We run shuttle services on business parks and campuses, and need a six-seat driverless electric shuttle for short trips between car parks and buildings.
It will share narrow service roads with pedestrians and stop at kerbs on one side only.

1. Volume: 150 vehicles a year.
2. Load: six seated passengers, 500 kg in all.
3. Speed and gradient: 25 km/h on the level; it must start fully laden on an 18% ramp, and stay parked there without power.
4. Size over everything: at most 4.25 m long, 2.25 m wide and 2.5 m high.
5. Turning: within a circle of 11 m between walls.
6. Empty mass: 1,480 kg.
7. Duty: 8 hours of service on one charge.
8. Traction supply: 310 V nominal, to suit our workshop's test equipment.
9. Charging: our posts have Type 2 plugs. A full charge may take 8 hours from 230 V, 32 A single-phase, and 2 hours from 350 V, 80 A DC.
10. Boarding: a doorway at least 800 mm wide, and a floor at most 400 mm above the road. An open door may stand out at most 100 mm from the side.
11. Safety: a passenger, or a person on the boarding side, can stop the vehicle and can open the door by hand without power.
12. Sensing: it must detect people and obstacles all round.
13. Environment: outdoors all year, in rain and road spray, with a cooled and ventilated cabin.
14. Service: the traction battery must come out as one unit, without dismantling the cabin.

The maker is a low-volume vehicle builder. It has the usual fabrication, machining, plastics, composites, trim and paint shops, and regular suppliers of castings, forgings, mouldings, extrusions, glass and electronics.

# The design

**What the wheels have to do**

Adding up the parts gives about 1,670 kg empty, above the 1,480 kg asked. I size everything for the heavier figure: 2,170 kg laden, or 5.3 kN a wheel.

- Ramp: 2,170 × 9.81 × 0.177 = 3.8 kN, plus 0.3 kN of rolling resistance, makes 4.1 kN.
- Pothole at 3 g: about 4.6 kN of sprung load a corner becomes 13.7 kN at the wheel.
- Braking: 1,900 N m a wheel, or 5.1 kN at the tyre.
- Steering at a standstill: about 400 N m a wheel, an estimate to be tested.

**Layout: a flat floor between two identical ends**

The battery lies between the axles, under the floor. Passengers sit on two facing benches of three, and most of the electronics fill two bays behind each bench. The axle frame, cabin hoop, nose and bumper are drawn once and turned round for the other end.

| Choice | Taken | Alternative | Why it loses |
|---|---|---|---|
| Steering | both axles, opposed | one axle | on the 3.02 m wheelbase the inner wheel would need about 46° for the 11 m circle; with both axles steered it needs about 22°, and has 25° |
| Drive | four hub motors | central motor and shafts | a shaft at hub height would cross the coil-over, which stands on the axle line |
| Battery | under the floor | behind the seats | eight modules of 380 × 520 × 100 would displace the bay units and lengthen the body |
| Door | two leaves that step out, then slide | hinged leaves | a leaf of about 490 mm swings out far beyond 100 mm |
| Skins | formed ABS on a welded cage | pressed sheet | every panel needs a pair of dies, for 150 sets a year |

**Hub motor and brake**

Each gearless motor gives 450 N m at its peak. On a tyre of 370 mm radius, four push 4 × 450 / 0.37 = 4.9 kN against the 4.1 kN needed. The rated 150 N m is for climbs of some minutes. The motor is sealed and air-cooled, so the inverter then reduces its torque by the winding sensor.

The stator sits on a fixed 42CrMo4 spindle. The magnets turn in a cast drum, whose steel hub runs on a double-row bearing of 40 × 74 × 40 close to the tyre's middle plane.

A self-locking screw in each caliper clamps with 15 kN. At an assumed friction of 0.35 and a mean radius of 120 mm it holds 2 × 0.35 × 15 × 0.12 / 0.37 = 3.4 kN a wheel. Four would hold 13.6 kN against 3.8 kN, but the piston is drawn 158 mm from the axle, outside the disc's 150 mm radius: it must move in over the pads.

**Suspension and steering**

Double wishbones carry each upright. The coil-over acts on the lower arm at a lever of about 237 mm, against 340 mm for the ball joint, so the pothole puts 13.7 × 340 / 237 = 20 kN into it. Its spring, of 16 mm wire with nine coils, gives about 100 N/mm.

At lock, the inner wheel's tie rod has a lever of 220 × sin 39° = 138 mm on the kingpin, and the outer wheel's about 220 mm. Two wheels at 400 N m then need 2.9 + 1.8 = 4.7 kN, and the rack gives 7 kN at its peak and 5 kN continuously. If all 7 kN reach one steering arm, the section through its outer screws sees 7,000 × 129 / 9,300 mm³ = 97 MPa, against a yield of about 305 MPa for normalised C45; fatigue at the holes is still to be calculated.

**Frame and cabin**

The aluminium centre frame is 150 mm deep. Each axle frame bolts to it through two rows of four M12, 325 mm apart. Laden, 10.6 kN acts 570 mm from that joint: 6.0 kN m, or 4.7 kN a bolt, and 14 kN at 3 g.

The cabin cage is a second weldment on eight M12 bolts. It can therefore be fitted out separately and lifted off.

**A door that stays close to the kerb**

A beam above the door moves out 60 mm at 50 mm/s; 400 N takes 20 W at the rod. A self-locking screw loses over half, so the actuator's motor must give over 40 W, not 30, or run slower. One right- and left-handed screw then parts the leaves by 480 mm each. At 150 N and 160 mm/s that is 24 W from a 60 W motor. On a ramp the two leaves' weights balance through the screw.

Sprung bolts latch the outer edges. Either emergency handle draws the bolts and frees the actuator by cable, after which the door is pushed or pulled open. Overlapping sensing edges guard the closing gap. They don't feel fingers behind a leaf as the beam draws it in, so the actuator's pull must be limited to 150 N over the whole stroke, and must reverse on a stall. Whether the door seals still close fully has to be tested.

**Pieces and processes at 150 vehicles a year**

| Family | Material | Process, and what it asks |
|---|---|---|
| Frames, cage | aluminium 6061-T6 | box sawn or bent, plate laser-cut, MIG-welded; locating holes drilled afterwards |
| Bays, decks, bulkheads | aluminium 5052-H32 | laser-cut, folded where needed |
| Battery tray | 6063-T6 walls, 5052-H32 plates | sawn extrusion, welded; one profile for walls and rib |
| Wishbones | steel S355 | bent tube, cut plate and turned eyes, welded |
| Uprights; steering arms | aluminium 6061-T6; C45 | milled from plate |
| Hubs; spindles | C45; 42CrMo4 | turned |
| Drum, cover, stator carrier | aluminium A356 | sand-cast, then machined |
| Body skins | ABS | vacuum-formed over single-sided moulds, routed, painted |
| Lamp lenses | polycarbonate | vacuum-formed, routed |
| Sensor pods, roof hoods | ASA | injection-moulded, with draft and an even 3 mm wall |
| Floor, kick panels | plywood | routed |

Glass, seats, racks, dampers, wheels, battery modules, inverters and sensors are bought.

**Power, stopping and cables**

Eight modules of 38.4 V and 104 Ah in series give 307 V and 31.9 kWh. The pack feeds a fused junction box at each end. A 24 V standby battery keeps brakes and steering alive if traction power fails.

The stop loop has two channels, and opening either cuts traction and steering while the brakes stop the vehicle; its path meanwhile must be worked out. The 24 V and data cables between the ends run inside the frame's side rails. Each brake hose is 480 mm long, where full lock with full droop takes 400.

**Assembly and service**

1. Weld the frames and bolt them together; add racks, arms and finished wheel corners.
2. Fit the bay units, and raise the battery from below on twelve M8 screws.
3. Lay the floor and bolt down the fitted-out cabin.
4. Set skins and glass on adhesive in a framing jig.
5. Hang the door. Its drive cover and actuator come in through the side window's opening, so that pane is bonded last.

The inner bays are reached through a hatch behind each bench, once its seats are out.

**Check against the brief**

- Volume: processes chosen for 150 a year.
- Six seats, 500 kg: seats met by layout; the load isn't shown until the frame's weld zones are calculated at 3 g; seat and belt anchorages to be tested.
- 25 km/h: met; the motors are rated for 215 rpm, which is 30 km/h.
- 18% ramp: starting met, 4.9 kN against 4.1 kN. This takes about 380 N m a wheel, far above the rated 150, so the length of ramp it can climb is to be tested. Parking there isn't shown until the caliper's piston is moved.
- Size: met, about 3.80 × 2.00 × 2.26 m, with the width taken over the pods; at full lock the fenders reach about 2.1 m.
- Turning circle: met, about 9.7 m over the fenders.
- Empty mass: **missed**, by about 190 kg. The eight battery modules weigh 232 kg together, so a smaller pack alone can't save that: may the vehicle weigh 1,670 kg, or should lighter frames, cage and wheel corners be developed at a higher price?
- 8 hours: to be tested; the pack allows 4.0 kW on average. Non-stop driving (0.3 kN × 6.9 m/s = 2.1 kW), full cooling (2.5) and the computer (0.3) take 4.9 kW, or 6.5 h: does your duty allow less, or must the pack grow?
- 310 V: met, 307 V nominal.
- Charging: met before losses, 4.8 h at 6.6 kW and 1.3 h at 24.6 kW.
- Doorway: met, 910 mm between the sensing edges; floor met, at 358 mm. Open leaves stand 60 mm beyond the body's widest line, but about 110 mm from the skin beside their tops. Where is the 100 mm measured? From that skin it is missed, and the step out must shrink by about 13 mm, which needs shallower hanger bosses and latch keepers behind the leaves.
- Stop and hand release: provided inside and on the boarding side; to be tested.
- Sensing: lidar and radar at both ends, cameras and ultrasonic sensors all round; coverage to be tested.
- Rain, spray, cabin cooling and ventilation: to be tested. LFP cells mustn't be charged in frost, so the pack needs a heater.
- Battery removal: met; three plugs and twelve screws free it from below.

The trade-offs, and what they leave open:

- The door drive leaves only 1,500 mm of height in the doorway, so adults must stoop: may it stay so, or must the drive be raised? Heads can strike the drive cover, so its lower flange must be cut back and edged with a thick soft pad that clears the carriages' passing legs. The pad takes a little more of that height.
- Laden, about 30 mm of the 59 mm of bump travel remains.
- Hub motors add unsprung mass, and lose torque on long climbs.
- ABS expands more than the aluminium cage, by about 0.6 mm per 10 K on a 950 mm panel, so the filled 0.8 mm seams must be widened, and need temperature cycling.

The model that follows doesn't yet include the two changes at the door, nor the others named above. No vehicle should be released without them, nor before the questions of its weight, duty and door are answered.

design.py (build123d, millimetres) builds the pieces and their assembly, and ends with product, the parts list, where each made piece names the folder of its shop programs. Its other words: bodies: what moves as one, the first standing still; joins: how the copies of a body hold; joints: a tree, each at 0 in the pose drawn; stops: copies that meet at the end of a range; loops: pins that close a linkage; couples: gears, screws, belts and cables; rolls: how it runs on the floor; springs: their two ends; cables: drawn only; order: each copy with the way it comes from, and how far; show: about six seconds of the product at work; along: threaded on before the wire is fixed; carries: the load of its use; yearly: how many are made in a year; spec: the ratings, loads, sizes and flows of such a product; drives: what moves each axis; tools: tool points with their payload. Part 1 of 7:

FILE: design.py
"""Six-seat driverless electric shuttle: a bonded cabin capsule on a by-wire chassis with four steered hub-motor wheels.

Forward is -x, the doors are on +y. Body pieces are drawn where they sit at +x, +y; the other corners are turned or mirrored.
"""
import math
from functools import cache

from build123d import *


# ---------------------------------------------------------------- main sizes
AXLE_X, WHEEL_Y, TYRE_R, TYRE_W = 1510, 810, 370, 215
NOSE_X, NOSE_Z, NOSE_R = 1898, 540, 2070  # foremost point of the capsule, its height, and the radius of the end's profile
HALF_W, WAIST_Z, SIDE_R = 897, 1140, 4450  # the same for the side
ROOF_Z, SILL_Z, SILL_TUCK = 2178, 173, 25
SKIN, NOSE_T, GLASS = 4, 3, 5
SEAM, BUTT = 2, 0.4  # half an open seam; half a bonded and filled one
SEAM_Y, ROOF_X = 680, 911  # grey side to black roof; roof to screen
SPLIT_X = 700  # the side is formed in four pieces that fit the router
PANE = [(0, 1895), (273, 1895, 2500), (772, 1855, 290), (848, 1438, 2100), (848, 788, 1900), (805, 368, 290), (290, 336, 3000), (0, 336)]  # right half: x, z, radius
FRAME = [(0, 1987), (283, 1987, 3000), (863, 1940, 378), (948, 1389, 2200), (948, 838, 2200), (902, 284, 363), (261, 238, 3500), (0, 238)]
ARCH = [(990, 100), (997, 390), (1008, 580), (1040, 715), (1114, 820), (1245, 901), (1410, 953), (1600, 975)]
ARCH_LIP = 22
DOOR_X, DOOR_R, DOOR_BUTTON = 495, 70, (60, 1150)
LAMP_Z, LAMP_H, LAMP_X = 1152, 140, 1043  # middle, height and round end of the lamp band
LENS_H, LENS_X, BAR_H, BAR_X = 98, (1068, 1512), 42, (1092, 1496)
HEADLAMP_Y, FASCIA_Y, BAND_CAMERA_Y = (452, 668), 451, (33, -33)
MARKER_X, MARKER_SIZE = 954, (58, 34)
SONAR_AT, SONAR_SIZE = (912, 396), (28, 58)
STOP_AT = (1055, 895)  # the yellow bezels: stop button behind the door, emergency handle ahead of it
CHEEK, CHEEK_DRAFT, CHEEK_R, CHEEK_RISE = (1830, 395), 20, 125, 0.25  # where the arch runs out into the nose
CROWN_Z, CHEEK_TRIM, NOSE_BACK = 975, (462, 945), 1545
FLAP_Z, FLAP_SIZE, NOSE_BUTTON_Z = 735, 110, 655
BUMPER_TOP, BUMPER_BACK, BUMPER_R = 614, 1680, 1134
BUMPER_SONARS, BUMPER_SONAR_Z, SONAR_D = (-325, -168, 168, 325), 556, 24
PLATE_RECESS, INTAKE = (420, 108, 456, 1858), (570, 88, 274, 1814)  # width, height, middle and x of the floor
RECESS_DRAFT, STOP_HOLE, LENS_D = 25, 22.5, 24
POD_AT, POD_Z, POD_TURN = (1117, 775), 1780, 22
POD_REACH, POD_ROOT, POD_RING, POD_WALL = 232, 150, 12, 3
POD_DOME = [(0, 1), (7, 0.98), (17, 0.85), (28, 0.62), (35, 0.36), (38, 0.14)]  # height and size of the cap's sections
POD_DISH = [(0, 1), (6, 0.98), (20, 0.8), (38, 0.46)]
POD_FIN = [(20, -6, 196, 43), (58, -3, 152, 37), (84, 0, 106, 26), (100, 3, 64, 16), (108, 8, 32, 5)]  # z, near and far end, half width
POD_EYE, POD_CUP, POD_LENS_Z, POD_NECK = 120, (102, 72, -62), -40, (60, -35, -6)
HOOD = [(590, 2178, 34), (615, 2207, 56), (660, 2230, 76), (740, 2247, 92), (840, 2260, 100), (885, 2261, 98), (912, 2246, 88)]  # x, top, half width
HOOD_X, HOOD_CABLE_X, LIDAR, LIDAR_Z = (HOOD[0][0], HOOD[-1][0]), 740, (108, 110, 45), 2190
HOOD_SEAM = (830, 2236, 2, 0.8)  # from gill to gill: x, lowest z, width and depth
LIDAR_SCREWS, LIDAR_POSTS = ([(x, s * y) for x in (832, 876) for s in (1, -1)] for y in (30, 66))
LIDAR_PLATE_T, LIDAR_POST_D, HOOD_SCREWS, ANTENNA_X = 6, 20, [(760, s * 60) for s in (1, -1)], 690
HOOD_POST_Z, HOOD_STUD = (2166, 2236), 9  # a standoff reaches from the roof's gasket to each boss
LIDAR_TOP = LIDAR_Z + LIDAR[2]
RIM_D, RIM_W = 558.8, 178  # 7J x 22
FENDER_R, FENDER_W, FENDER_T, FENDER_FLAT, FENDER_EDGE_R = 413, 240, 3, 90, 95
FENDER_ARC, FENDER_LEAN = 174, 14.5
DISC_R, DISC_T, DISC_SEAT, RIPPLE, RIPPLE_H = 305, 3, 100, 36, 8
DISC_SLOTS, DISC_SLOT_R, DISC_SLOT_ARC, DISC_SLOT_W, CAP_D, BADGE_D = 6, 253, 24, 14, 100, 84

# chassis
FRAME_X, FRAME_Z, RAIL_Y, MEMBER_W, FRAME_WALL, MEMBER_WALL = 940, (190, 340), (630, 690), 60, 5, 10
BRIDGE_W, BRIDGE_WALL, BRIDGE_Z, GUSSET_X, BEARER_X, FLOOR_T = 120, 8, (535, 595), 660, (-500, 0, 500), 18
MOUNT_X, MOUNT_Y, MOUNT_Z, PAD_T = (-780, -600, 600, 780), 726, (210, 235), 5
BOLT_Y, SLEEVE_D, SLEEVE_HOLE = (-345, -245, 245, 345), 22, 22.1
MOUNT_SLEEVE = (28, 14.5)  # solid when welded in; one master jig then drills the cabin's eight and taps the chassis' outriggers
AXLE_DOWELS, WASHER_T, WIDE_WASHER = [(s * 140, 290) for s in (1, -1)], 2.5, (37, 3)
PIVOT_WASHER, STUD_WASHER = (30, 3), (40, 6)  # hardened: 70 MPa on the aluminium under 40 kN and 55 kN
SEAL_W, SEAL_Z, SEAL_FREE = 25, 315, 1.4  # the foam between chassis and cabin: width, lower edge, and free thickness over its gap
SPAR_Y, SPAR_Z, SPAR, SPAR_X = 295, (240, 565), 50, (950, 1752)
PLATE_T, SHELF_Z, BAY_Z, BAY_Y, BAY_T = 8, 273, 590, 384, 4
BAY_X = {"inner": (978, 1480), "outer": (1540, 1755)}
BAY_SCREWS = {bay: [(x, s * SPAR_Y) for x in (x0 + 18, x1 - 18) for s in (1, -1)] for bay, (x0, x1) in BAY_X.items()}
SLOTS = {"left": (1240, -215, 340, 240), "right": (1240, 215, 340, 240), "middle": (1280, 0, 240, 110), "near": (1648, -200, 160, 240), "far": (1648, 200, 160, 240),
         "inverter": (1085, 150, 150, 180)}  # x, y, length and width of the units in a bay
FEED_X, FEED_HOLE, CABLE_HOLE, WEB_HOLE = {"inner": 1038, "outer": AXLE_X + 130}, (60, 110), 30, (1440, 453)
HOSE_AT, BRAKE_LEAD_AT, LEAD_HOLE, PIPE_WAY = (1560, 505), (1560, 468), 11, (226, 476)  # in the web: x, z; the pipe's clip: y, z
HUB_AT, BODY_MODULE_AT, HUB_SIZE = (1075, 950), (1075, 830), (130, 80, 40)  # sensor hub and body module, on the inner bay's wall
HUB_SCREWS = [(s * 50, t * 48) for s in (1, -1) for t in (1, -1)]
CRASH_X, INLET_SCREW = (SPAR_X[1] + PLATE_T, SPAR_X[1] + PLATE_T + 50), 40
CRASH_Z, CONDENSER_Z, CONDENSER_SCREWS = (405, 505), (230, 530), [(s * 250, z) for s in (1, -1) for z in (300, 460)]
PLATE_SCREWS = [(s * 150, PLATE_RECESS[2]) for s in (1, -1)]
PACK, PACK_WALL, PACK_H, PACK_LAND, REBATE, BELLY_T, LID_T = (850, 620), 22, 105, 13, 3.5, 4, 3
CONDUIT_D, CONDUIT_Z, SOCKET_Y, RIB_WAYS = 25, 240, (-30, 30), (-34, 0, 34)
SOCKET_H, PACK_PLUG, PLUG_WAY_D = 22, (42, 140), 50  # a plug reaches through the end member, and is turned by hand from under the axle
MODULE, MODULE_AT = (380, 520, 100), [(x, s * 320) for s in (1, -1) for x in (-615, -215, 215, 615)]
MODULE_POST, MODULE_TAP, TERMINAL_Z = 150, 60, 85  # power posts and the cell monitor's sockets, from a module's middle; their height
PACK_SCREWS = [(x, s * sum(RAIL_Y) / 2) for x in range(-800, 801, 320) for s in (1, -1)]
PACK_HOLE, PACK_WASHER = 13, (30, 3)  # 2.5 of play all round, to nuts that are drilled after welding
LID_SCREW_X, LID_SCREW_Y = range(-800, 801, 200), range(-500, 501, 200)

# suspension and steering
PIVOT_Y, ARM_L, ARM_SPREAD, ARM_RISE, ARM_SWING, EYE_W = 350, 340, 130, 175, 10, 44
ARM_D, ARM_WALL, ARM_R, ARM_PLATE = 34, 8, 70, 12
EYE_D, BUSH_D, ARM_START = 44, 34, 13
ARM_PATH = [(ARM_SPREAD, ARM_START), (ARM_SPREAD, 115, ARM_R), (0, 360, ARM_R), (-ARM_SPREAD, 115, ARM_R), (-ARM_SPREAD, ARM_START)]
BALL_SCREWS, BALL_DOWELS, TANG_T = [(0, 262), (22, 292), (-22, 292)], [(36, 240), (-36, 240)], 10
TAPER, TAPER_SLEEVE = (21, 17, 40), (25, 38, 4)  # ball stud 1:10: ends and length; its steel sleeve: body, flange and flange's thickness
DAMPER_LOW, DAMPER_TOP, DAMPER_W, SPRING_SEAT = (585, 230), (470, 895), 34, 380
TOWER_THROAT_R = 50  # under the ear that carries the damper
SPRING = {"wire": 16, "outer": 106, "active_coils": 9, "free_length": 296, "fitted_length": 250}  # 102 N/mm: it still presses on its seats at full droop
RACK_X, RACK_Z, RACK_BALL_Y, RACK_TRAVEL = 1220, 325, 315, 80  # 25 degrees at the inner wheel, 21 at the outer: a turning radius of 4710
RACK_SCREWS = [(RACK_X + dx, s * 140) for dx in (-42, 42) for s in (1, -1)]

# wheel carrier and hub motor, along the axle from the tyre's middle
UPRIGHT, UPRIGHT_H, STEER_ARM, STEER_BAR = (-140, -100), 143, 220, 30  # at lock the tie rod stays 39 degrees off the arm's line
STEER_SCREWS, STEER_DOWELS = [(u, s * w) for u, w in ((-60, 15), (-91, 28)) for s in (1, -1)], [(-76, s * 22) for s in (1, -1)]
STEER_FOOT = [(-104, 42, 20), (-80, 42, 20), (-47, 26, 10)]  # under the rack's 7 kN: 97 MPa at the outer screws, and 16 kN on each of them
CALIPER_SCREWS, STAY_SCREWS, STAY_ANGLE = [(88, 38), (88, -38)], (66, 104), 36
PISTON_X, PARK_MOTOR_X, BANJO, PARK_BACK = 158, 210, (122, -185), -232  # on the caliper: the hose's eye (x, z), and the back of the parking brake's gear
NUT_WINDOW, LEAD_IN = (29, 55, 105), 0.8  # room for the ball stud's nut: half width, from, to
STAY_BAR, STAY_R, STAY_BEND = (30, 6), 404.5, 110
SPINDLE_D, SPINDLE_PCD, PHASE_BORE, SIGNAL_BORE, PILOT_D, SEAT_D = 90, 66, 15, 9, 40, 50
LEAD_SLOT, LEAD_Z = (16, -26), -22  # the stator slides on with its leads in this slot: width and floor
BEARING, BEARING_Z = (40, 74, 40), -10
JOURNAL_ROOT_R = 1.6  # at the spindle's shoulder, inside the bearing's corner radius of 2
CARRIER_Z, STATOR, ROTOR, MAGNET_Z, STATOR_SLOTS = (-38, -28), (260, 334), (336, 356), (-26, 24), 54
RESOLVER, CARRIER_WALL, CARRIER_FLANGE, ROOT_R = (150, 10), 7, 15, 4  # the resolver: diameter and width; the inside corners of the castings
DRUM_D, DRUM_Z, COVER_PCD, BRAKE_PCD, RETAINER_PCD = 382, (-42, 45), 369, 138, 87
STATOR_PCD, ROTOR_PCD, NOSE_PCD = 272, 348, 66
WHEEL_PCD, WHEEL_BORE, HUB_TUBE_D, FLANGE_Z = 114.3, 76, 100, (13, 37)  # 5 x 114.3, offset 45
VALVE_ANGLE, SIGNAL_ANGLE = 42, 150

# cabin cage
HOOP_X, SILL_Y, SILL_BEAM_Z, HEADER_Y, HEADER_Z, CAGE_T = (820, 970), (696, 776), (240, 340), (640, 680), (1975, 2015), 30
HOOP = [(761, 340), (761, 425, 100), (815, 510, 100), (896, 1250, 3300), (738, 2003, 300), (293, 2111, 1800)]
POST, POST_X = [(761, 340), (761, 425, 100), (822, 520, 100), (910, 1290, 3700), (770, 1995, 90), (680, 1995)], (499, 539)
BELT_Z, BELT_H = (1055, 1199), 50
BELTS = [[(970, 855), (1070, 855, 400), (1592, 750, 680), (1794, 210, 900)], [(970, 853), (1050, 853, 200), (1532, 750, 600), (1745, 232, 1000)]]
BOW_X, BOW_T, PILLAR_Y, DECK_T, BOND = (300, 640), 12, 670, 3, 3.2
BENCH_W, BENCH_WALL = 80, 5  # three belts at 11 kN each bend the beams to 170 MPa
BENCH_X, BENCH_Z, SEAT_Y, SEAT_W, ARMREST_Y, ARMREST_Z = (470, 790), (600, 700), (-425, 0, 425), 420, 668, 975
KICK, KICK_T, KICK_SCREWS = [(424, 595), (640, 362)], 9, (50, 260)
HATCH, HATCH_T, HATCH_SCREWS = (362, 660, 1015), 2, [(y, z) for y in (-330, 0, 330) for z in (645, 1030)]
DUCTS, DUCT_D, DECK_WAY, DASH_WAY, LOFT_X = [(1155, 215), (1325, 215)], 125, (1030, 700), (1000, 790), 1040
RETURN_AT, RETURN_D, FRESH_AT, NOTCH = (215, 830), 160, (1300, 750), (BAY_Y + 8, BRIDGE_Z[1] + 5)
DRAIN_AT, DRAIN_SPIGOT, DRAIN_HOLE = (1380, 115), (12, 30), 24  # the evaporator's condensate leaves through the bay's floor
FLANGE_LAP, FLANGE_ENDS, PANE_STAY_X = (-16, 22), (570, 1560), (-450, -150, 150, 450)
PANE_FLANGES = {"upper": (807, 1895, -6), "lower": (800.5, 336, 9.3)}  # each lies in a plane: y and z of the pane's edge, and lean
NOSE_SCREW_X, NOSE_SCREW_Z, NOSE_BLOCK_T, RADAR_Z = 1690, (660, 790), 12, 900
RADAR_SIZE, RADAR_SCREWS = (90, 70, 26), [(s * 34, t * 24) for s in (1, -1) for t in (1, -1)]
COLLAR_D, COLLAR_HOLE, COLLAR_RISE = 10, 11, 1.8
FLAP_AXIS, FLAP_SWING, FLAP_PAD_Y, HINGE_PAD_Z = (76, -10), 90, 31, FLAP_Z + 102
CHEEK_CAMERA = (1711, 450, 892)
HEADLAMP_AT, HEADLAMP_TURN = (1575, 492), 42
DISPLAY_SCREWS, LAMP_SCREWS = [(s * 100, 2118) for s in (1, -1)], [(s * 40, 2130) for s in (1, -1)]

# door drive
PLUG, LEAF_TRAVEL, DOOR_TRAY_Z, BEAM_Y, BEAM, BEAM_X = 60, 480, 1967, 615, (60, 25), 760
GUIDE_H, GUIDE_HOLES, CROSS_X, CROSS_HOLES, RAIL_HOLES = 30, (36, 32), 270, (-60, 60), range(-720, 721, 120)  # size 20 profile rail: holes at 60, every second one screwed
BLOCK_X, NUT_X, SCREW_Y, SCREW_LEAD, CARRIAGE_T = (65, 185), (30, 70), 555, 10, 10
LEG_X, HANGER_BOSS, LIP_T = 13, 20, 12  # the back of a carriage's leg, which stops 4 short of the narrow pane when open
STILE, STILE_X, STILE_SIZE, HANGER_Z = [(789, 300), (958, 1125, 3900), (792, 1940)], (40, 455), (30, 20), (1714, 1774, 1834)
EDGE_TOP, EDGE_DEPTH, EDGE_REACH = (786, 1969), 18, 25  # the sensing edge runs up to the leaf's top, and reaches so far past the door's middle
LEAF_RAIL_Z, LOCK_X, LOCK_HALF, LOCK_SCREWS = (345, 1885), 60, 95, [(s * 85, 758) for s in (1, -1)]
TRACK, TRACK_WALL, TRACK_X, TRACK_RISE = 16, 3, (4, 492), 14
FOOT_T, FOOT_PLAY, FOOT_Z, FOOT_SCREWS = 6, 0.2, (383, 407), [(y, 395) for y in (706, 736)]
INNER_STOP, INNER_BUTTON = (160, 410), (105, 1150)
LATCH_Z, LATCH_BACK, LATCH_STROKE, LATCH_PITCH, KEEPER_T = (650, 1600), 17, 18, 22, 5
KEEPER_PITCH, KEEPER_SET, KEEPER_FLOAT, BOLT_NOSE = 25, 3, 4, 8  # it is set +-3 across with the door shut; the bolt is free +-4 up and down
RELEASE_AT, RELEASE_PIN, RELEASE_PIN_HOLE = (-260, 395), 19, 6.2  # the inner emergency handle, in the ceiling; a pin keeps each handle's drum from turning
SPLITTER_AT, SPLITTER, SPLITTER_PITCH = (72, 435), (70, 100, 30), 70
COVER_Y, COVER_LIP, COVER_T, COVER_FIXINGS = (524, 580, 602), 1858, 1.5, [(s * x, 594) for s in (1, -1) for x in (400, 720)]
BOARD, BOARD_T, BOARD_R, BOARD_PLUGS = (110, 80), 1.6, 3, (-22, 0, 22)
BOARD_HOLES = [(s * 50, t * 35) for s in (1, -1) for t in (1, -1)]


# ---------------------------------------------------------------- drawing aids
HERE, TURNED = Location(), Rot(0, 0, 180)
ENDS = (HERE, TURNED)  # rear and front, or door side and pane side
SIDE_VIEW = Plane.XZ  # (x, z)
END_VIEW = Plane.YZ  # (y, z)
CUT, KEEP = Mode.SUBTRACT, Mode.INTERSECT


def steps(first, last, count):
    return [first + (last - first) * k / (count - 1) for k in range(count)]


def sin(degrees):
    return math.sin(math.radians(degrees))


def cos(degrees):
    return math.cos(math.radians(degrees))


def tan(degrees):
    return math.tan(math.radians(degrees))


def block(x0, x1, y0, y1, z0, z1):
    return Solid.make_box(abs(x1 - x0), abs(y1 - y0), abs(z1 - z0), Plane((min(x0, x1), min(y0, y1), min(z0, z1))))


def rod(d, start, end):
    way = Vector(end) - Vector(start)
    return Solid.make_cylinder(d / 2, way.length, Plane(start, z_dir=way))


def across(d, y0, y1, x=0, z=0):
    return rod(d, (x, y0, z), (x, y1, z))


def path(corners, closed=False):
    """Straights and tangent arcs through corners (u, v) or (u, v, radius)."""
    points, runs = [Vector(c[0], c[1]) for c in corners], []
    for k, (p, c) in enumerate(zip(points, corners)):
        if len(c) > 2 and c[2]:
            a, b = (points[k - 1] - p).normalized(), (points[(k + 1) % len(points)] - p).normalized()
            half = a.get_angle(b) / 2
            runs.append((p + a * (c[2] / tan(half)), p + (a + b).normalized() * (c[2] / sin(half) - c[2]), p + b * (c[2] / tan(half))))
        else:
            runs.append((p,))
    edges = []
    for run, after in zip(runs, runs[1:] + (runs[:1] if closed else [None])):
        if len(run) == 3:
            edges.append(Edge.make_three_point_arc(*run))
        if after and (after[0] - run[-1]).length > 1e-6:
            edges.append(Edge.make_line(run[-1], after[0]))
    return Wire(edges)


def shape(corners):
    """The face inside corners, looking up."""
    twice = sum(a[0] * b[1] - b[0] * a[1] for a, b in zip(corners, [*corners[1:], corners[0]]))
    return Face(path(list(corners)[:: 1 if twice > 0 else -1], closed=True))


def both_sides(half):
    """Corners for u >= 0, continued by their mirror image."""
    return [*half, *((-c[0], *c[1:]) for c in reversed(half) if c[0])]


def patch(u0, u1, v0, v1, r=0):
    return shape([(u0, v0, r), (u1, v0, r), (u1, v1, r), (u0, v1, r)])


def oval(u, v, w, h):
    return patch(u - w / 2, u + w / 2, v - h / 2, v + h / 2, min(w, h) / 2)


def disc(u, v, d):
    return Face(Wire.make_circle(d / 2, Plane((u, v, 0))))


def mirrored(piece, about=Plane.YZ):
    with BuildPart() as part:
        add(piece.mirror(about))
    return part.part


# ---------------------------------------------------------------- the capsule
def level(x, y, z):
    """Under 1 inside the capsule, 1 on its skin."""
    length = max(NOSE_X - (z - NOSE_Z) ** 2 / (2 * NOSE_R), 100)
    width = max(HALF_W - (z - WAIST_Z) ** 2 / (2 * SIDE_R) - SILL_TUCK * math.exp(min((SILL_Z - z) / 90, 2)), 100)
    return ((x / length) ** 4 + (z / ROOF_Z) ** 22) ** 1.42 + (y / width) ** 2


def normal(p):
    x, y, z = p
    return Vector(level(x + 0.1, y, z) - level(x - 0.1, y, z), level(x, y + 0.1, z) - level(x, y - 0.1, z), level(x, y, z + 0.1) - level(x, y, z - 0.1)).normalized()


def on_skin(start, way, depth=0):
    """Where a line from inside comes within depth of the skin."""
    way = Vector(way).normalized()
    (x, y, z), (u, v, w), near, far = start, way, 0, 2400
    for _ in range(24):
        t = (near + far) / 2
        near, far = (t, far) if level(x + u * t, y + v * t, z + w * t) < 1 else (near, t)
    point = Vector(x, y, z) + way * t
    return point - way * (depth / normal(point).dot(way))


def on_side(x, z, depth=0):
    return on_skin((x, 0, z), (0, 1, 0), depth)


def on_end(y, z, depth=0):
    return on_skin((0, y, z), (1, 0, 0), depth)


def layer(rows, outer, inner=None):
    """A loft through sections of the skin between two depths; without inner it is solid to the middle. A row is a flat fan of lines (start, way)."""
    sections = []
    for row in rows:
        order = list(range(len(row)))
        top = [on_skin(*line, outer) for line in row]
        under = [Vector(row[0][0]), Vector(row[-1][0])] if inner is None else [on_skin(*line, inner) for line in row]
        back = Edge.make_line(*under) if inner is None else Edge.make_spline(under, parameters=order)
        sections.append(Wire([Edge.make_spline(top, parameters=order), Edge.make_line(top[-1], under[-1]), back, Edge.make_line(under[0], top[0])]))
    return Solid.make_loft(sections)


@cache
def side_layer(outer, inner=None):
    return layer([[((900 * t, 0, 1000), (1.15 * t, cos(a), sin(a))) for t in steps(-1, 1, 35)] for a in steps(-53, 61, 39)], outer, inner)


@cache
def end_layer(outer, inner=None):
    return layer([[((600, 300 * t, 1000), (cos(a), 0.52 * t, sin(a))) for t in steps(-1, 1, 19)] for a in steps(-30, 82, 33)], outer, inner)


@cache
def roof_layer(outer, inner=None):
    return layer([[((x, 300 * t, 1000), (0, 0.43 * t, 1)) for t in steps(-1, 1, 21)] for x in steps(-1000, 1000, 21)], outer, inner)


def side_panel(outline, outer=0, inner=SKIN, back=SEAM_Y + BUTT):
    """The side inside an outline (x, z)."""
    with BuildPart() as part:
        extrude(SIDE_VIEW.offset(-back) * outline, amount=950 - back, dir=(0, 1, 0))
        add(side_layer(outer, inner), mode=KEEP)
    return part.part


def end_panel(outline, outer=0, inner=SKIN, back=1400):
    """An end inside an outline (y, z)."""
    with BuildPart() as part:
        extrude(END_VIEW.offset(back) * outline, amount=2000 - back, dir=(1, 0, 0))
        add(end_layer(outer, inner), mode=KEEP)
    return part.part


def window(half, grow=0):
    """A rounded square from the corners of its right half."""
    face = shape(both_sides(half[1:-1]))
    return Face(face.outer_wire().offset_2d(grow)) if grow else face


# ---------------------------------------------------------------- stock, holes and standard parts
UP, DOWN = Vector(0, 0, 1), Vector(0, 0, -1)
PITCH = {3: 0.5, 4: 0.7, 5: 0.8, 6: 1, 8: 1.25, 10: 1.5, 12: 1.75, 14: 2, 16: 2, 20: 2.5}
HEAD = {3: 5.5, 5: 8.5, 6: 10, 8: 13, 10: 16, 12: 18}
RIVET_NUT, CLINCH = {5: (7, 12), 6: (9, 14), 8: (11, 17)}, {5: (6.4, 8.7, 2), 6: (8.7, 11, 4)}  # hole and length; hole, body and height
DOWEL_FIT = 0.02  # reamed so much under in the piece that holds a dowel, and over in its mate
PIN_PLAY = 0.4  # in a mate that a spigot centres, where the dowels only back up its screws or its bond


def facing(point, way):
    return Location(Plane(point, z_dir=way))


def polar(r, count, first=0):
    return [(r * cos(first + k * 360 / count), r * sin(first + k * 360 / count)) for k in range(count)]


def discs(d, points):
    return [disc(u, v, d) for u, v in points]


def bores(d, points, z0, z1):
    return [rod(d, (x, y, z0), (x, y, z1)) for x, y in points]


def tapped(d, start, way, depth, pitch=None):
    """A blind thread with its core hole."""
    start, way, pitch = Vector(start), Vector(way), pitch or PITCH[d]
    return [rod(d, start, start + way * depth), rod(round(d - pitch, 1), start, start + way * (depth + 2 * pitch))]


def countersinks(mouths, way):
    """For M6 countersunk heads."""
    return [Solid.make_cone(6.75, 3.3, 3.45, Plane(mouth, z_dir=way)) for mouth in mouths]


def plate(outline, thickness, cuts=()):
    with BuildPart() as part:
        extrude(outline, amount=thickness, dir=UP)
        if cuts:
            add(cuts, mode=CUT)
    return part.part


def bar(sizes, wall=0, cuts=()):
    """Square-cut bar or box section between x0, x1, y0, y1, z0, z1, along its longest side."""
    spans = [sizes[0:2], sizes[2:4], sizes[4:6]]
    along = max(spans, key=lambda s: s[1] - s[0])
    with BuildPart() as part:
        add(block(*sizes))
        if wall:
            add(block(*(c for s in spans for c in (s if s is along else (s[0] + wall, s[1] - wall)))), mode=CUT)
        if cuts:
            add(cuts, mode=CUT)
    return part.part


def bent(corners, depth, width=0, wall=0, cuts=()):
    """Tube or bar bent in the plane z = 0; round if it has no width."""
    line = path(corners)
    with BuildPart() as part:
        with BuildSketch(Plane(line @ 0, x_dir=UP.cross(line % 0), z_dir=line % 0)):
            for inset, mode in ((0, Mode.ADD), (2 * wall, CUT))[: 2 if wall else 1]:
                Rectangle(depth - inset, width - inset, mode=mode) if width else Circle((depth - inset) / 2, mode=mode)
        sweep(path=line)
        if cuts:
            add(cuts, mode=CUT)
    return part.part


def allowance(angle, radius, thickness):
    """The flat length that a bend takes."""
    return math.radians(abs(angle)) * (radius + (0.38 if radius <= thickness else 0.43) * thickness)


def folded(blank, thickness, radius, bends, base=0):
    """A blank folded about lines x = const, given as (x, angle) from left to right; the strip numbered base stays flat."""
    zones = [(x - allowance(angle, radius, thickness) / 2, x + allowance(angle, radius, thickness) / 2, angle) for x, angle in bends]
    hinges = [Pos(x0, 0, thickness + radius if angle > 0 else -radius) for x0, x1, angle in zones]
    places = [HERE]
    for (x0, x1, angle), hinge in zip(zones, hinges):
        places.append(places[-1] * hinge * Rot(0, -angle, 0) * hinge.inverse() * Pos(x0 - x1, 0))
    places = [places[base].inverse() * place for place in places]
    with BuildPart() as part:
        for place, x0, x1 in zip(places, [-5000, *(z[1] for z in zones)], [*(z[0] for z in zones), 5000]):
            add([Solid.extrude(face, UP * thickness).moved(place) for face in (blank & patch(x0, x1, -5000, 5000)).faces()])
        for place, (x0, x1, angle), hinge in zip(places, zones, hinges):
            width = (blank & patch(x0, x1, -5000, 5000)).bounding_box()
            add(Solid.revolve(END_VIEW.offset(x0) * patch(width.min.Y, width.max.Y, 0, thickness), abs(angle), Axis(hinge.position, (0, -angle, 0))).moved(place))
    return part.part


def built(adds, cuts=()):
    """A bought unit from its blocks and bores."""
    with BuildPart() as part:
        add(adds)
        if cuts:
            add(cuts, mode=CUT)
    return part.part


def rounded(solid, radius, axis=None):
    return solid.fillet(radius, solid.edges().filter_by(axis) if axis else solid.edges())


def hexagon(across, z0, z1):
    return Solid.extrude(Pos(0, 0, z0) * shape(polar(across / 2 / cos(30), 6)), UP * (z1 - z0))


def spun(corners):
    return Solid.revolve(SIDE_VIEW * shape(corners), 360, Axis.Z)


def ring(inner, outer, z0, z1, edge=0):
    return spun([(inner / 2, z0, edge), (outer / 2, z0, edge), (outer / 2, z1, edge), (inner / 2, z1, edge)])


@cache
def screw(d, length, head="cap"):
    r = d / 2
    top = {"cap": [(HEAD.get(d, 2 * d) / 2, 0), (HEAD.get(d, 2 * d) / 2, d), (0, d)], "button": [(0.88 * d, 0), (0.82 * d, 0.22 * d), (0.4 * d, 0.55 * d), (0, 0.55 * d)], "sunk": [(1.12 * d, 0), (0, 0)],
           "pan": [(0.95 * d, 0), (0.95 * d, 0.48 * d), (0.63 * d, 0.83 * d), (0, 0.83 * d)]}[head]
    height = top[-1][1]
    return built([spun([(0, -length), *([(0.5, -length), (r, 0.8 * d - length)] if head == "pan" else [(r - 0.5, -length), (r, 0.5 - length)]), (r, -0.62 * d * (head == "sunk")), *top])], [hexagon(0.65 * d, height - 0.4 * d, height)])


def lock_nut(d):
    across, metal, collar, height = {10: (16, 8.4, 14, 11.4), 12: (18, 10.8, 16, 14.4), 16: (24, 14.8, 21, 19.6)}[d]
    return built([hexagon(across, 0, metal), ring(d, collar, metal, height)], [rod(d, (0, 0, 0), (0, 0, height))])


def washer(d, outside, thickness):
    return built([ring(d + 1, outside, 0, thickness)])


def dowel(d, length):
    r, edge = d / 2, d / 10
    return built([spun([(0, 0), (r - edge, 0), (r, edge), (r, length - edge), (r - edge, length), (0, length)])])


def rivet_nut(d):
    return built([ring(d, RIVET_NUT[d][0] + 0.04, -RIVET_NUT[d][1], 0)])  # flush head; the bulge that setting throws up is left off


def clinch_nut(d):
    hole, body, height = CLINCH[d]
    return built([ring(d, hole, -0.9, 0), ring(d, body, 0, height)])


def sleeve(length):
    """Welded through a box section, so that its bolt clamps solid metal."""
    return plate(disc(0, 0, SLEEVE_D) - disc(0, 0, 13), length)


def grommet(width, height):
    outline = lambda grow: oval(0, 0, width + grow, height + grow) if width != height else disc(0, 0, width + grow)
    return built([Solid.extrude(outline(0.6), DOWN * 8), Solid.extrude(outline(6), UP * 2)], [Solid.extrude(Pos(0, 0, -8) * outline(-4), UP * 10)])


def arch_stations():
    """Points on the arch's edge, each with the way into the opening."""
    edge = Edge.make_spline([Vector(*p) for p in ARCH])
    return [(on_side((edge @ t).X, (edge @ t).Y), Vector((edge % t).Y, 0, -(edge % t).X)) for t in steps(0, 1, 25)]


def arch_bevel(depth):
    """What the 45 degree lip takes off the side."""
    stations, out, sections = arch_stations(), Vector(0, 1, 0), []
    for k, (point, way) in enumerate(stations):
        along = stations[min(k + 1, len(stations) - 1)][0] - stations[max(k - 1, 0)][0]
        point -= out * (depth / abs(along.cross(way - out).normalized().Y))
        sections.append(Wire.make_polygon([point + way * u + out * v for u, v in ((-40, 40), (38, -38), (60, -38), (150, 60))]))
    return Solid.make_loft(sections)


@cache
def arched_side(depth):
    with BuildPart() as part:
        add(block(SPLIT_X - 60, 1700, SEAM_Y - 40, 950, SILL_Z - 45, 2200))
        add(side_layer(depth), mode=KEEP)
        add(arch_bevel(depth), mode=CUT)
        crest = on_side(*ARCH[4], depth)
        fillet(min(part.edges(), key=lambda e: e.distance_to(crest)), 24 - depth)
    return part.part


def lamp_outline(height, start, end):
    return oval((start + end) / 2, LAMP_Z, end - start, height)


def quarter_outline(marker=False):
    lip = [(p + way * ARCH_LIP) for p, way in arch_stations()]
    lip = Edge.make_spline([Vector(p.X, p.Z) for p in lip])
    low, high = lip @ 0, lip @ 1
    opening = Face(Wire([*path([(low.X, low.Y), (1800, 0), (1800, high.Y), (high.X, high.Y)]).edges(), lip]))
    with BuildSketch() as sketch:
        add(patch(SPLIT_X + BUTT, 1690, SILL_Z, 2150))
        add([opening, window(FRAME, BUTT), lamp_outline(LAMP_H, LAMP_X, 1900), oval(*SONAR_AT, *SONAR_SIZE), pod_neck_section(3)], mode=CUT)
        if marker:
            add(oval(MARKER_X, LAMP_Z, *MARKER_SIZE), mode=CUT)
    return sketch.sketch


def skin_place(point):
    """On the skin: z outward, x level."""
    return Location(Plane(point, x_dir=UP.cross(normal(point)), z_dir=normal(point)))


def stop_place(side=1):
    return skin_place(on_side(side * STOP_AT[0], STOP_AT[1]))


@cache
def quarter_shell():
    with BuildPart() as part:
        add(arched_side(0))
        add(arched_side(SKIN), mode=CUT)
    return part.part


@cache
def quarter(marker=False, stop=False, pin=False):
    with BuildPart() as part:
        extrude(SIDE_VIEW.offset(-SEAM_Y - BUTT) * quarter_outline(marker), amount=260, dir=(0, 1, 0))
        add(quarter_shell(), mode=KEEP)
        if stop:
            with Locations(stop_place()):
                Cylinder(STOP_HOLE / 2, 30, mode=CUT)
        if pin:
            with Locations(stop_place() * Pos(0, -RELEASE_PIN)):
                Cylinder(RELEASE_PIN_HOLE / 2, 30, mode=CUT)
    return part.part


def make_quarter_front_left():
    return quarter(marker=True)


def make_quarter_rear_left():
    return mirrored(quarter())


def make_quarter_rear_right():
    return quarter(stop=True)


def make_quarter_front_right():
    return mirrored(quarter(marker=True, stop=True, pin=True))


def header_strip_outline():
    return patch(-SPLIT_X + BUTT, SPLIT_X - BUTT, 1800, 2150) - window(FRAME, BUTT)


def make_header_strip():
    return side_panel(header_strip_outline())


def sill_strip_outline():
    return patch(-SPLIT_X + BUTT, SPLIT_X - BUTT, SILL_Z, 400) - window(FRAME, BUTT)


def make_sill_strip():
    return side_panel(sill_strip_outline())


def door_opening(grow=0):
    """Both leaves: as high as the light frame, with round corners."""
    with BuildSketch() as sketch:
        add(window(FRAME, min(grow, 0) if grow <= SEAM else grow))
        add(patch(-DOOR_X - grow, DOOR_X + grow, 0, ROOF_Z), mode=KEEP)
        fillet([v for v in sketch.vertices() if abs(v.X) > DOOR_X / 2], DOOR_R + grow)
    return sketch.sketch


def frame_band():
    return window(FRAME, -BUTT) - window(PANE)


def pane_frame_outline(marker=False):
    half = frame_band() & patch(BUTT, 1000, 0, ROOF_Z)  # two halves that fit the router
    return half - oval(MARKER_X, LAMP_Z, *MARKER_SIZE) if marker else half


def make_pane_frame_front():
    return side_panel(pane_frame_outline(marker=True))


def make_pane_frame_rear():
    return mirrored(side_panel(pane_frame_outline()))


def door_frame_outline(marker=False):
    half = (frame_band() & patch(DOOR_X - DOOR_R / 3, 1000, 0, ROOF_Z)) - door_opening(SEAM)
    return half - oval(MARKER_X, LAMP_Z, *MARKER_SIZE) if marker else half


def make_door_frame_rear():
    return side_panel(door_frame_outline())


def make_door_frame_front():
    return mirrored(side_panel(door_frame_outline(marker=True)))


def leaf_outline(z0=0, z1=ROOF_Z):
    return door_opening(-2 * SEAM) & patch(2 * SEAM, DOOR_X, z0, z1)


def door_top_outline():
    return leaf_outline(z0=WAIST_Z) - window(PANE)


def door_bottom_outline():
    return leaf_outline(z1=WAIST_Z) - window(PANE)


@cache
def make_door_top_rear():
    return side_panel(door_top_outline())


def make_door_top_front():
    return mirrored(make_door_top_rear())


@cache
def make_door_bottom_rear():
    return side_panel(door_bottom_outline())


def make_door_bottom_front():
    return mirrored(make_door_bottom_rear())


# ---------------------------------------------------------------- glass and roof
def make_side_pane():
    return side_panel(window(PANE, -2 * SEAM), inner=GLASS)


@cache
def make_narrow_pane_rear():
    return side_panel(window(PANE, -2 * SEAM) & patch(DOOR_X + SEAM, 1000, 0, ROOF_Z), inner=GLASS)


def make_narrow_pane_front():
    return mirrored(make_narrow_pane_rear())


@cache
def make_door_pane_rear():
    return side_panel(window(PANE, -SEAM) & leaf_outline(), inner=GLASS)


def make_door_pane_front():
    return mirrored(make_door_pane_rear())


def make_screen():
    return end_panel(patch(-SEAM_Y + 2 * SEAM, SEAM_Y - 2 * SEAM, LAMP_Z + LAMP_H / 2 + SEAM, 2300), inner=GLASS, back=ROOF_X + SEAM)


ROOF_HOLES = [(20, [(HOOD_CABLE_X, 0)]), (LIDAR_POST_D + 6, LIDAR_POSTS), (9, HOOD_SCREWS)]  # all under the hoods


def roof_outline():
    return patch(-ROOF_X + SEAM, ROOF_X - SEAM, -SEAM_Y + 2 * SEAM, SEAM_Y - 2 * SEAM) - [disc(s * x, y, d) for s in (1, -1) for d, points in ROOF_HOLES for x, y in points]


def make_roof():
    with BuildPart() as part:
        extrude(Plane.XY.offset(1950) * roof_outline(), amount=300)
        add(roof_layer(0, SKIN), mode=KEEP)
    return part.part


# ---------------------------------------------------------------- nose and bumper
def cheek_y(x):
    return CHEEK[1] + (CHEEK[0] - x) * tan(CHEEK_DRAFT)


def arch_pocket(depth):
    """The arch's run-out: an upright cheek and a ceiling, both drafted along x."""
    start, rise, across = 1400, CHEEK_RISE, 0.318  # the ceiling rises along the pocket and outward, so that its edge is level
    edge, grow = on_end(SEAM_Y, CROWN_Z), depth / cos(CHEEK_DRAFT)
    y0, roof = cheek_y(start), CROWN_Z - (edge.X - start) * (rise + across * tan(CHEEK_DRAFT))
    ceiling = lambda y: roof + across * (y - SEAM_Y) + grow * math.hypot(1, across)
    section = shape([(y0 - grow, 0), (1100, 0), (1100, ceiling(1100)), (y0 - grow, ceiling(y0 - grow), CHEEK_R + grow)])
    pocket = Solid.extrude(END_VIEW.offset(start) * section, Vector(1, -tan(CHEEK_DRAFT), rise) * 560)
    return [pocket, pocket.mirror(Plane.XZ)]


@cache
def nose_body(depth):
    with BuildPart() as part:
        add(block(1440, 1950, -SEAM_Y - 60, SEAM_Y + 60, BUMPER_TOP - 60, LAMP_Z))
        add(end_layer(depth), mode=KEEP)
        add(arch_pocket(depth), mode=CUT)
        front = part.faces().sort_by(SortBy.AREA).filter_by(GeomType.BSPLINE)[-1]
        fillet([e for e in front.edges() if BUMPER_TOP < e.center().Z < CROWN_Z + 20 and abs(e.center().Y) < SEAM_Y], 14 - depth)
    return part.part


def flap_outline(grow=0):
    half = FLAP_SIZE / 2 + grow
    return patch(-half, half, FLAP_Z - half, FLAP_Z + half, 18 + grow)


def nose_outline():
    y, z, top = *CHEEK_TRIM, LAMP_Z - LAMP_H / 2
    half = [(y, BUMPER_TOP + SEAM), (y, z, 70), (SEAM_Y - BUTT, z), (SEAM_Y - BUTT, top)]
    return shape(both_sides(half)) - flap_outline(1)


CHEEK_WAY = Vector(sin(CHEEK_DRAFT), cos(CHEEK_DRAFT))


def nose_screw(side, z):
    """On the cheek, inside the arch, z outward."""
    return facing((NOSE_SCREW_X, side * cheek_y(NOSE_SCREW_X), z), (CHEEK_WAY.X, side * CHEEK_WAY.Y, 0))


NOSE_FIXINGS = [nose_screw(s, z) for s in (1, -1) for z in NOSE_SCREW_Z]


def make_nose():
    with BuildPart() as part:
        add(nose_body(0))
        add(nose_body(NOSE_T), mode=CUT)
        extrude(END_VIEW.offset(NOSE_BACK) * nose_outline(), amount=400, dir=(1, 0, 0), mode=KEEP)
        with Locations(cheek_place(1), cheek_place(-1)):
            Cylinder(4.5, 30, mode=CUT)
        with Locations(*NOSE_FIXINGS):
            Cylinder(COLLAR_HOLE / 2, 20, mode=CUT)
    return part.part


def make_nose_flap():
    return end_panel(flap_outline(-1), inner=NOSE_T)


def recess(width, height, z, floor, depth):
    grow = depth * (1 / cos(RECESS_DRAFT) - tan(RECESS_DRAFT))
    sizes = [(floor - depth, grow), (1920, grow + (1920 - floor + depth) * tan(RECESS_DRAFT))]
    return Solid.make_loft([END_VIEW.offset(x) * patch(-width / 2 - g, width / 2 + g, z - height / 2 - g, z + height / 2 + g, 20 + g).outer_wire() for x, g in sizes], ruled=True)


@cache
def bumper_body(depth):
    """Crowned in plan and tucked under, with cheeks, number plate recess and air intake."""
    centre, run, tuck = NOSE_X - BUMPER_R, depth / cos(CHEEK_DRAFT), 10
    profile = [(600, 130), (BUMPER_R - depth / cos(tuck) - 236 * tan(tuck), 130), (BUMPER_R - depth, 366 + depth * tan(tuck / 2), 30 - depth), (BUMPER_R - depth, BUMPER_TOP + 40), (600, BUMPER_TOP + 40)]
    plan = [(x, s * (cheek_y(x) - run)) for x, s in ((BUMPER_BACK - 30, 1), (1950, 1), (1950, -1), (BUMPER_BACK - 30, -1))]
    with BuildPart() as part:
        revolve(Pos(centre, 0) * Rot(0, 0, -40) * (SIDE_VIEW * shape(profile)), Axis((centre, 0, 0), (0, 0, 1)), 80)
        extrude(shape(plan), amount=700, mode=KEEP)
        fillet([e for e in part.edges() if e.center().X > CHEEK[0] - 90 and abs(e.center().Y) > 380 and 140 < e.center().Z < BUMPER_TOP], 14 - depth)
        for sizes in (PLATE_RECESS, INTAKE):
            add(recess(*sizes, depth), mode=CUT)
            rim = [e for e in part.edges(Select.LAST) if e.center().X > sizes[3] and e.geom_type != GeomType.LINE]
            fillet(rim, 12 - depth)
            fillet([e for e in part.edges() if abs(e.center().X - sizes[3] + depth) < 0.01 and abs(e.center().Z - sizes[2]) < sizes[1] / 2 + 9 and abs(e.center().Y) < 320], 10 + depth)
    return part.part


def bumper_outline():
    grille = [oval(y, INTAKE[2] + z, 126, 9) for y in steps(-204, 204, 4) for z in steps(-28, 28, 5)]
    sensors = [*(disc(y, BUMPER_SONAR_Z, SONAR_D + 0.1) for y in BUMPER_SONARS), disc(0, BUMPER_SONAR_Z + 8, LENS_D + 0.1)]
    return patch(-500, 500, SILL_Z, BUMPER_TOP - SEAM) - grille - sensors - discs(COLLAR_HOLE, PLATE_SCREWS)


def make_bumper():
    with BuildPart() as part:
        add(bumper_body(0))
        add(bumper_body(SKIN), mode=CUT)
        extrude(END_VIEW.offset(BUMPER_BACK) * bumper_outline(), amount=300, dir=(1, 0, 0), mode=KEEP)
    return part.part


# ---------------------------------------------------------------- lamps
def side_bezel_outline():
    return lamp_outline(LAMP_H - 4 * SEAM, LAMP_X + 2 * SEAM, 1700) - side_lens_blank(0.5)


def side_lens_blank(grow=0):
    z0, z1, r = LAMP_Z - LENS_H / 2 - grow, LAMP_Z + LENS_H / 2 + grow, LENS_H / 2 + grow
    return shape([(LENS_X[0] - grow, z0, r), (LENS_X[1] + 32 + grow, z0, 8), (LENS_X[1] + grow, z1, 8), (LENS_X[0] - grow, z1, r)])


def side_lens_outline():
    return side_lens_blank() - lamp_outline(BAR_H + 1, BAR_X[0] - 0.5, BAR_X[1] + 0.5)


def light_bar_outline():
    return lamp_outline(BAR_H, *BAR_X)


@cache
def make_side_bezel_a():
    return side_panel(side_bezel_outline())


def make_side_bezel_b():
    return mirrored(make_side_bezel_a())


@cache
def make_side_lens_a():
    return side_panel(side_lens_outline())


def make_side_lens_b():
    return mirrored(make_side_lens_a())


@cache
def make_light_bar_a():
    return side_panel(light_bar_outline())


def make_light_bar_b():
    return mirrored(make_light_bar_a())


def band_window(y0, y1, grow=0):
    return patch(y0 - grow, y1 + grow, LAMP_Z - LENS_H / 2 - grow, LAMP_Z + LENS_H / 2 + grow, 6 + grow)


def end_bezel_outline():
    whole = patch(-SEAM_Y + SEAM, SEAM_Y - SEAM, LAMP_Z - LAMP_H / 2 + 2 * SEAM, LAMP_Z + LAMP_H / 2 - SEAM)
    return whole - band_window(-HEADLAMP_Y[1], HEADLAMP_Y[1], 0.5)


def make_end_bezel():
    return end_panel(end_bezel_outline())


def corner_lens_outline():
    return band_window(*HEADLAMP_Y)


@cache
def make_corner_lens_a():
    return end_panel(corner_lens_outline())


def make_corner_lens_b():
    return mirrored(make_corner_lens_a(), Plane.XZ)


def fascia_outline():
    return band_window(-FASCIA_Y, FASCIA_Y) - discs(LENS_D + 0.1, [(y, LAMP_Z) for y in BAND_CAMERA_Y])


def make_fascia():
    return end_panel(fascia_outline())


# ---------------------------------------------------------------- sensor pods and roof hoods
POD = Pos(*POD_AT, POD_Z) * Rot(0, 0, -POD_TURN)  # y points away from the skin


def pod_plan(z, size=1.0, about=0, inset=0):
    nose = 0.7 * POD_ROOT - inset
    corners = both_sides([(POD_ROOT + 22 - inset, -150), (nose, POD_REACH - inset, nose * 1.12)])
    return POD * Pos(0, 0, z) * shape([(c[0] * size, about + (c[1] - about) * size, *(r * size for r in c[2:])) for c in corners])


def pod_neck_section(grow=0):
    x, (w, low, high) = POD_AT[0], POD_NECK
    return patch(x - w / 2 - grow, x + w / 2 + grow, POD_Z + low - grow, POD_Z + high + grow, 3 + grow)

def inward(rows, reach, depth):
    """For sections (height, size): how far in and how far down an even wall's inside lies."""
    slopes = [Vector(b[0] - a[0], (a[1] - b[1]) * reach).normalized() for a, b in zip([rows[0], *rows], [*rows[1:], rows[-1]])]
    return [(depth / slopes[0].X, 0), *((depth * n.X, depth * n.Y) for n in slopes[1:-1]), (0, depth)]


def pod_shell(rows, way, about, depth):
    return Solid.make_loft([pod_plan(way * (POD_RING / 2 + z - down), size, about, inset / size).outer_wire() for (z, size), (inset, down) in zip(rows, inward(rows, 130, depth))])


def fin_section(z, near, far, half):
    return POD * Pos(0, (near + far) / 2, z) * Face(Wire([Edge.make_ellipse(half, (far - near) / 2)]))


@cache
def pod_cap_form(depth):
    """The cap's outside, or its inside at a depth."""
    with BuildPart() as part:
        add(pod_shell(POD_DOME, 1, 85, depth))
        loft([fin_section(z - depth * (z == POD_FIN[-1][0]), near + depth, far - 1.3 * depth, half - depth * (z < POD_FIN[-1][0])) for z, near, far, half in POD_FIN])
    return part.part


@cache
def make_pod_cap_a():
    with BuildPart() as part:
        add(pod_cap_form(0))
        add(pod_cap_form(POD_WALL), mode=CUT)
        add(side_layer(-1), mode=CUT)
    return part.part


def make_pod_cap_b():
    return mirrored(make_pod_cap_a())


POD_SCREWS = [(POD_AT[0] + dx, 715, POD_Z + POD_NECK[1]) for dx in (-13, 13)]
SPINE_Z, SPINE_T, SPINE_SCREW = POD_Z + POD_NECK[1] + POD_WALL, 10, (POD_AT[0], 885)


def make_pod_spine():
    """Carries the bowl; the neck's floor is clamped between it and the pod bracket."""
    x, y = SPINE_SCREW
    outline = shape([(x + u, v, r) for u, v, r in both_sides([(22, 704, 4), (22, y - 60, 60), (9, y + 10, 6)])])
    return plate(outline - discs(6, [p[:2] for p in POD_SCREWS]) - disc(x, y, 5.5), SPINE_T)


def pod_neck(depth):
    neck, floor, top = POD_NECK
    return extrude(Pos(POD_AT[0], 0, POD_Z + top) * patch(depth - neck / 2, neck / 2 - depth, 698 + depth, 860, 6 - depth), amount=top - floor - depth, dir=DOWN, taper=2, mode=Mode.PRIVATE)


def screw_boss(at, length):
    """For a 4.8 tapping screw; it widens along z."""
    return Solid.make_cone(4.3, 4.3 + abs(length) * tan(0.8), abs(length), Plane(at, z_dir=(0, 0, length)))


@cache
def pod_bowl_form(depth):
    """The bowl's outside, or its inside at a depth; an open neck passes through the skin."""
    top, (wide, narrow, low) = -POD_RING / 2, POD_CUP
    cup = [(0, low + depth), (narrow - 0.7 * depth, low + depth, 12 - depth), (wide - 1.13 * depth, top), (0, top)]
    with BuildPart() as part:
        add(pod_shell(POD_DISH, -1, 20, depth))
        revolve(POD * Pos(0, POD_EYE) * (SIDE_VIEW * shape(cup)), Axis((POD * Pos(0, POD_EYE)).position, UP))
        add(side_layer(-1 - depth), mode=CUT)
        add(pod_neck(depth))
        if depth:
            add(screw_boss((*SPINE_SCREW, SPINE_Z), -28), mode=CUT)
            add([Solid.make_cone(1.95, 1.7, 26, Plane((*SPINE_SCREW, SPINE_Z), z_dir=DOWN)), *(rod(6.6, p, Vector(p) + UP * 4) for p in POD_SCREWS)])
    return part.part


def pod_holes():
    """Mouth, way in, diameter and depth for the side camera, the dome's stem and a drain."""
    side = ((POD * Pos(0, POD_EYE + POD_CUP[0], POD_LENS_Z)).position, Vector(0, -1).rotate(Axis.Z, -POD_TURN), LENS_D + 0.1, 45)
    return [side, *(((POD * Pos(0, y, POD_CUP[2])).position, UP, d, 10) for y, d in ((POD_EYE, 8), (POD_EYE - 45, 4)))]


@cache
def make_pod_bowl_a():
    with BuildPart() as part:
        add(pod_bowl_form(0))
        add(pod_bowl_form(POD_WALL), mode=CUT)
        add([rod(d, mouth, mouth + way * depth) for mouth, way, d, depth in pod_holes()], mode=CUT)
    return part.part


def make_pod_bowl_b():
    return mirrored(make_pod_bowl_a())


def make_pod_ring():
    """Opal light guide between cap and bowl, about the pod's axis."""
    skin = [(POD.inverse() * Pos(on_side(x, POD_Z - POD_RING / 2, -3))).position for x in (930, POD_AT[0], 1310)]
    inside = Face(Wire([Edge.make_three_point_arc(*((p.X, p.Y) for p in skin)), *path([(skin[2].X, skin[2].Y), (300, -300), (-300, -300), (skin[0].X, skin[0].Y)]).edges()]))
    with BuildPart() as part:
        with BuildSketch():
            add(POD.inverse() * pod_plan(0, inset=-1))
            add([POD.inverse() * pod_plan(0, inset=16), inside], mode=CUT)
        extrude(amount=POD_RING)
    return part.part


def hood_section(x, top, half, inset=0):
    return END_VIEW.offset(x) * shape(both_sides([(half + 26 - inset, 2110), (half - 12 - inset, top - inset, 0.42 * half - inset)]))


@cache
def hood_form(depth):
    """The hood's outside with its seam, or its inside at a depth with the two bosses for its standoffs."""
    (x0, x1), seat = HOOD_X, HOOD_POST_Z[1]
    under_skin = lambda inset: Solid.make_loft([hood_section(*row, inset).outer_wire() for row in HOOD])
    with BuildPart() as part:
        loft([hood_section(*row, depth) for row in HOOD])
        extrude(SIDE_VIEW * shape([(x0 + depth, 2100), (x1 - depth, 2100), (x1 - depth - 7, 2300), (x0 + depth + 7, 2300)]), amount=150, both=True, mode=KEEP)
        if depth:
            add([screw_boss((*p, seat), 20) for p in HOOD_SCREWS], mode=CUT)
            add([Solid.make_cone(1.9, 1.9 - 20 * tan(0.6), 20, Plane((*p, seat))) & under_skin(0.7 * depth) for p in HOOD_SCREWS])  # cored up to the wall
        else:
            x, z, wide, deep = HOOD_SEAM
            add(block(x - wide / 2, x + wide / 2, -150, 150, z, 2300) - under_skin(deep), mode=CUT)
    return part.part


def hood_openings():
    """The lidar's window and the two cooling gills, each widening toward its slide."""
    x1, half = HOOD_X[1], LIDAR[1] / 2 + 1
    gill = SIDE_VIEW.offset(-76) * shape([(x1 - 28, 2176, 3), (x1 - 26, 2212, 6), (x1 - 78, 2244, 2)])
    gills = extrude(gill, amount=90, dir=(0, 1, 0), taper=-1)
    return [extrude(END_VIEW.offset(x1 - 12) * patch(-half, half, LIDAR_Z - 1, LIDAR_TOP + 1, 1), amount=60, dir=(1, 0, 0), taper=-1), gills, gills.mirror(Plane.XZ)]


def make_hood():
    openings = hood_openings()
    with BuildPart() as part:
        add(hood_form(0))
        add(hood_form(POD_WALL), mode=CUT)
        add([*openings, roof_layer(-2)], mode=CUT)
    return part.part


def make_lidar_plate():
    """Carries the lidar on four posts that stand on the hoop."""
    (x0, y), (x1, _) = LIDAR_POSTS[0], LIDAR_POSTS[-1]
    return plate(patch(x0 - 14, x1 + 14, -y - 11, y + 11, 8) - discs(5.5, LIDAR_SCREWS) - discs(6.6, LIDAR_POSTS), LIDAR_PLATE_T)


LIDAR_POST_Z = (HOOP[-1][1] + CAGE_T / 2, LIDAR_Z - LIDAR_PLATE_T)


def make_lidar_post():
    length = LIDAR_POST_Z[1] - LIDAR_POST_Z[0]
    return plate(disc(0, 0, LIDAR_POST_D), length, tapped(6, (0, 0, length), DOWN, 14))


def on_roof(x, y, depth=0):
    """z is square to the roof, and points outward."""
    return facing(on_skin((x, y, WAIST_Z), UP, depth), normal(on_skin((x, y, WAIST_Z), UP)))


HOOD_POST_H = HOOD_POST_Z[1] - HOOD_POST_Z[0]


def make_hood_post():
    return built([hexagon(8, 0, HOOD_POST_H), rod(4.8, (0, 0, HOOD_POST_H), (0, 0, HOOD_POST_H + HOOD_STUD))], [rod(5, (0, 0, 0), (0, 0, 14))])


def make_hood_washer():
    return built([ring(5, 18, -0.8, 3)])


def make_antenna():
    return built([spun([(0, 0), (28, 0), (28, 14, 8), (0, 15)])])  # under the plastic hood
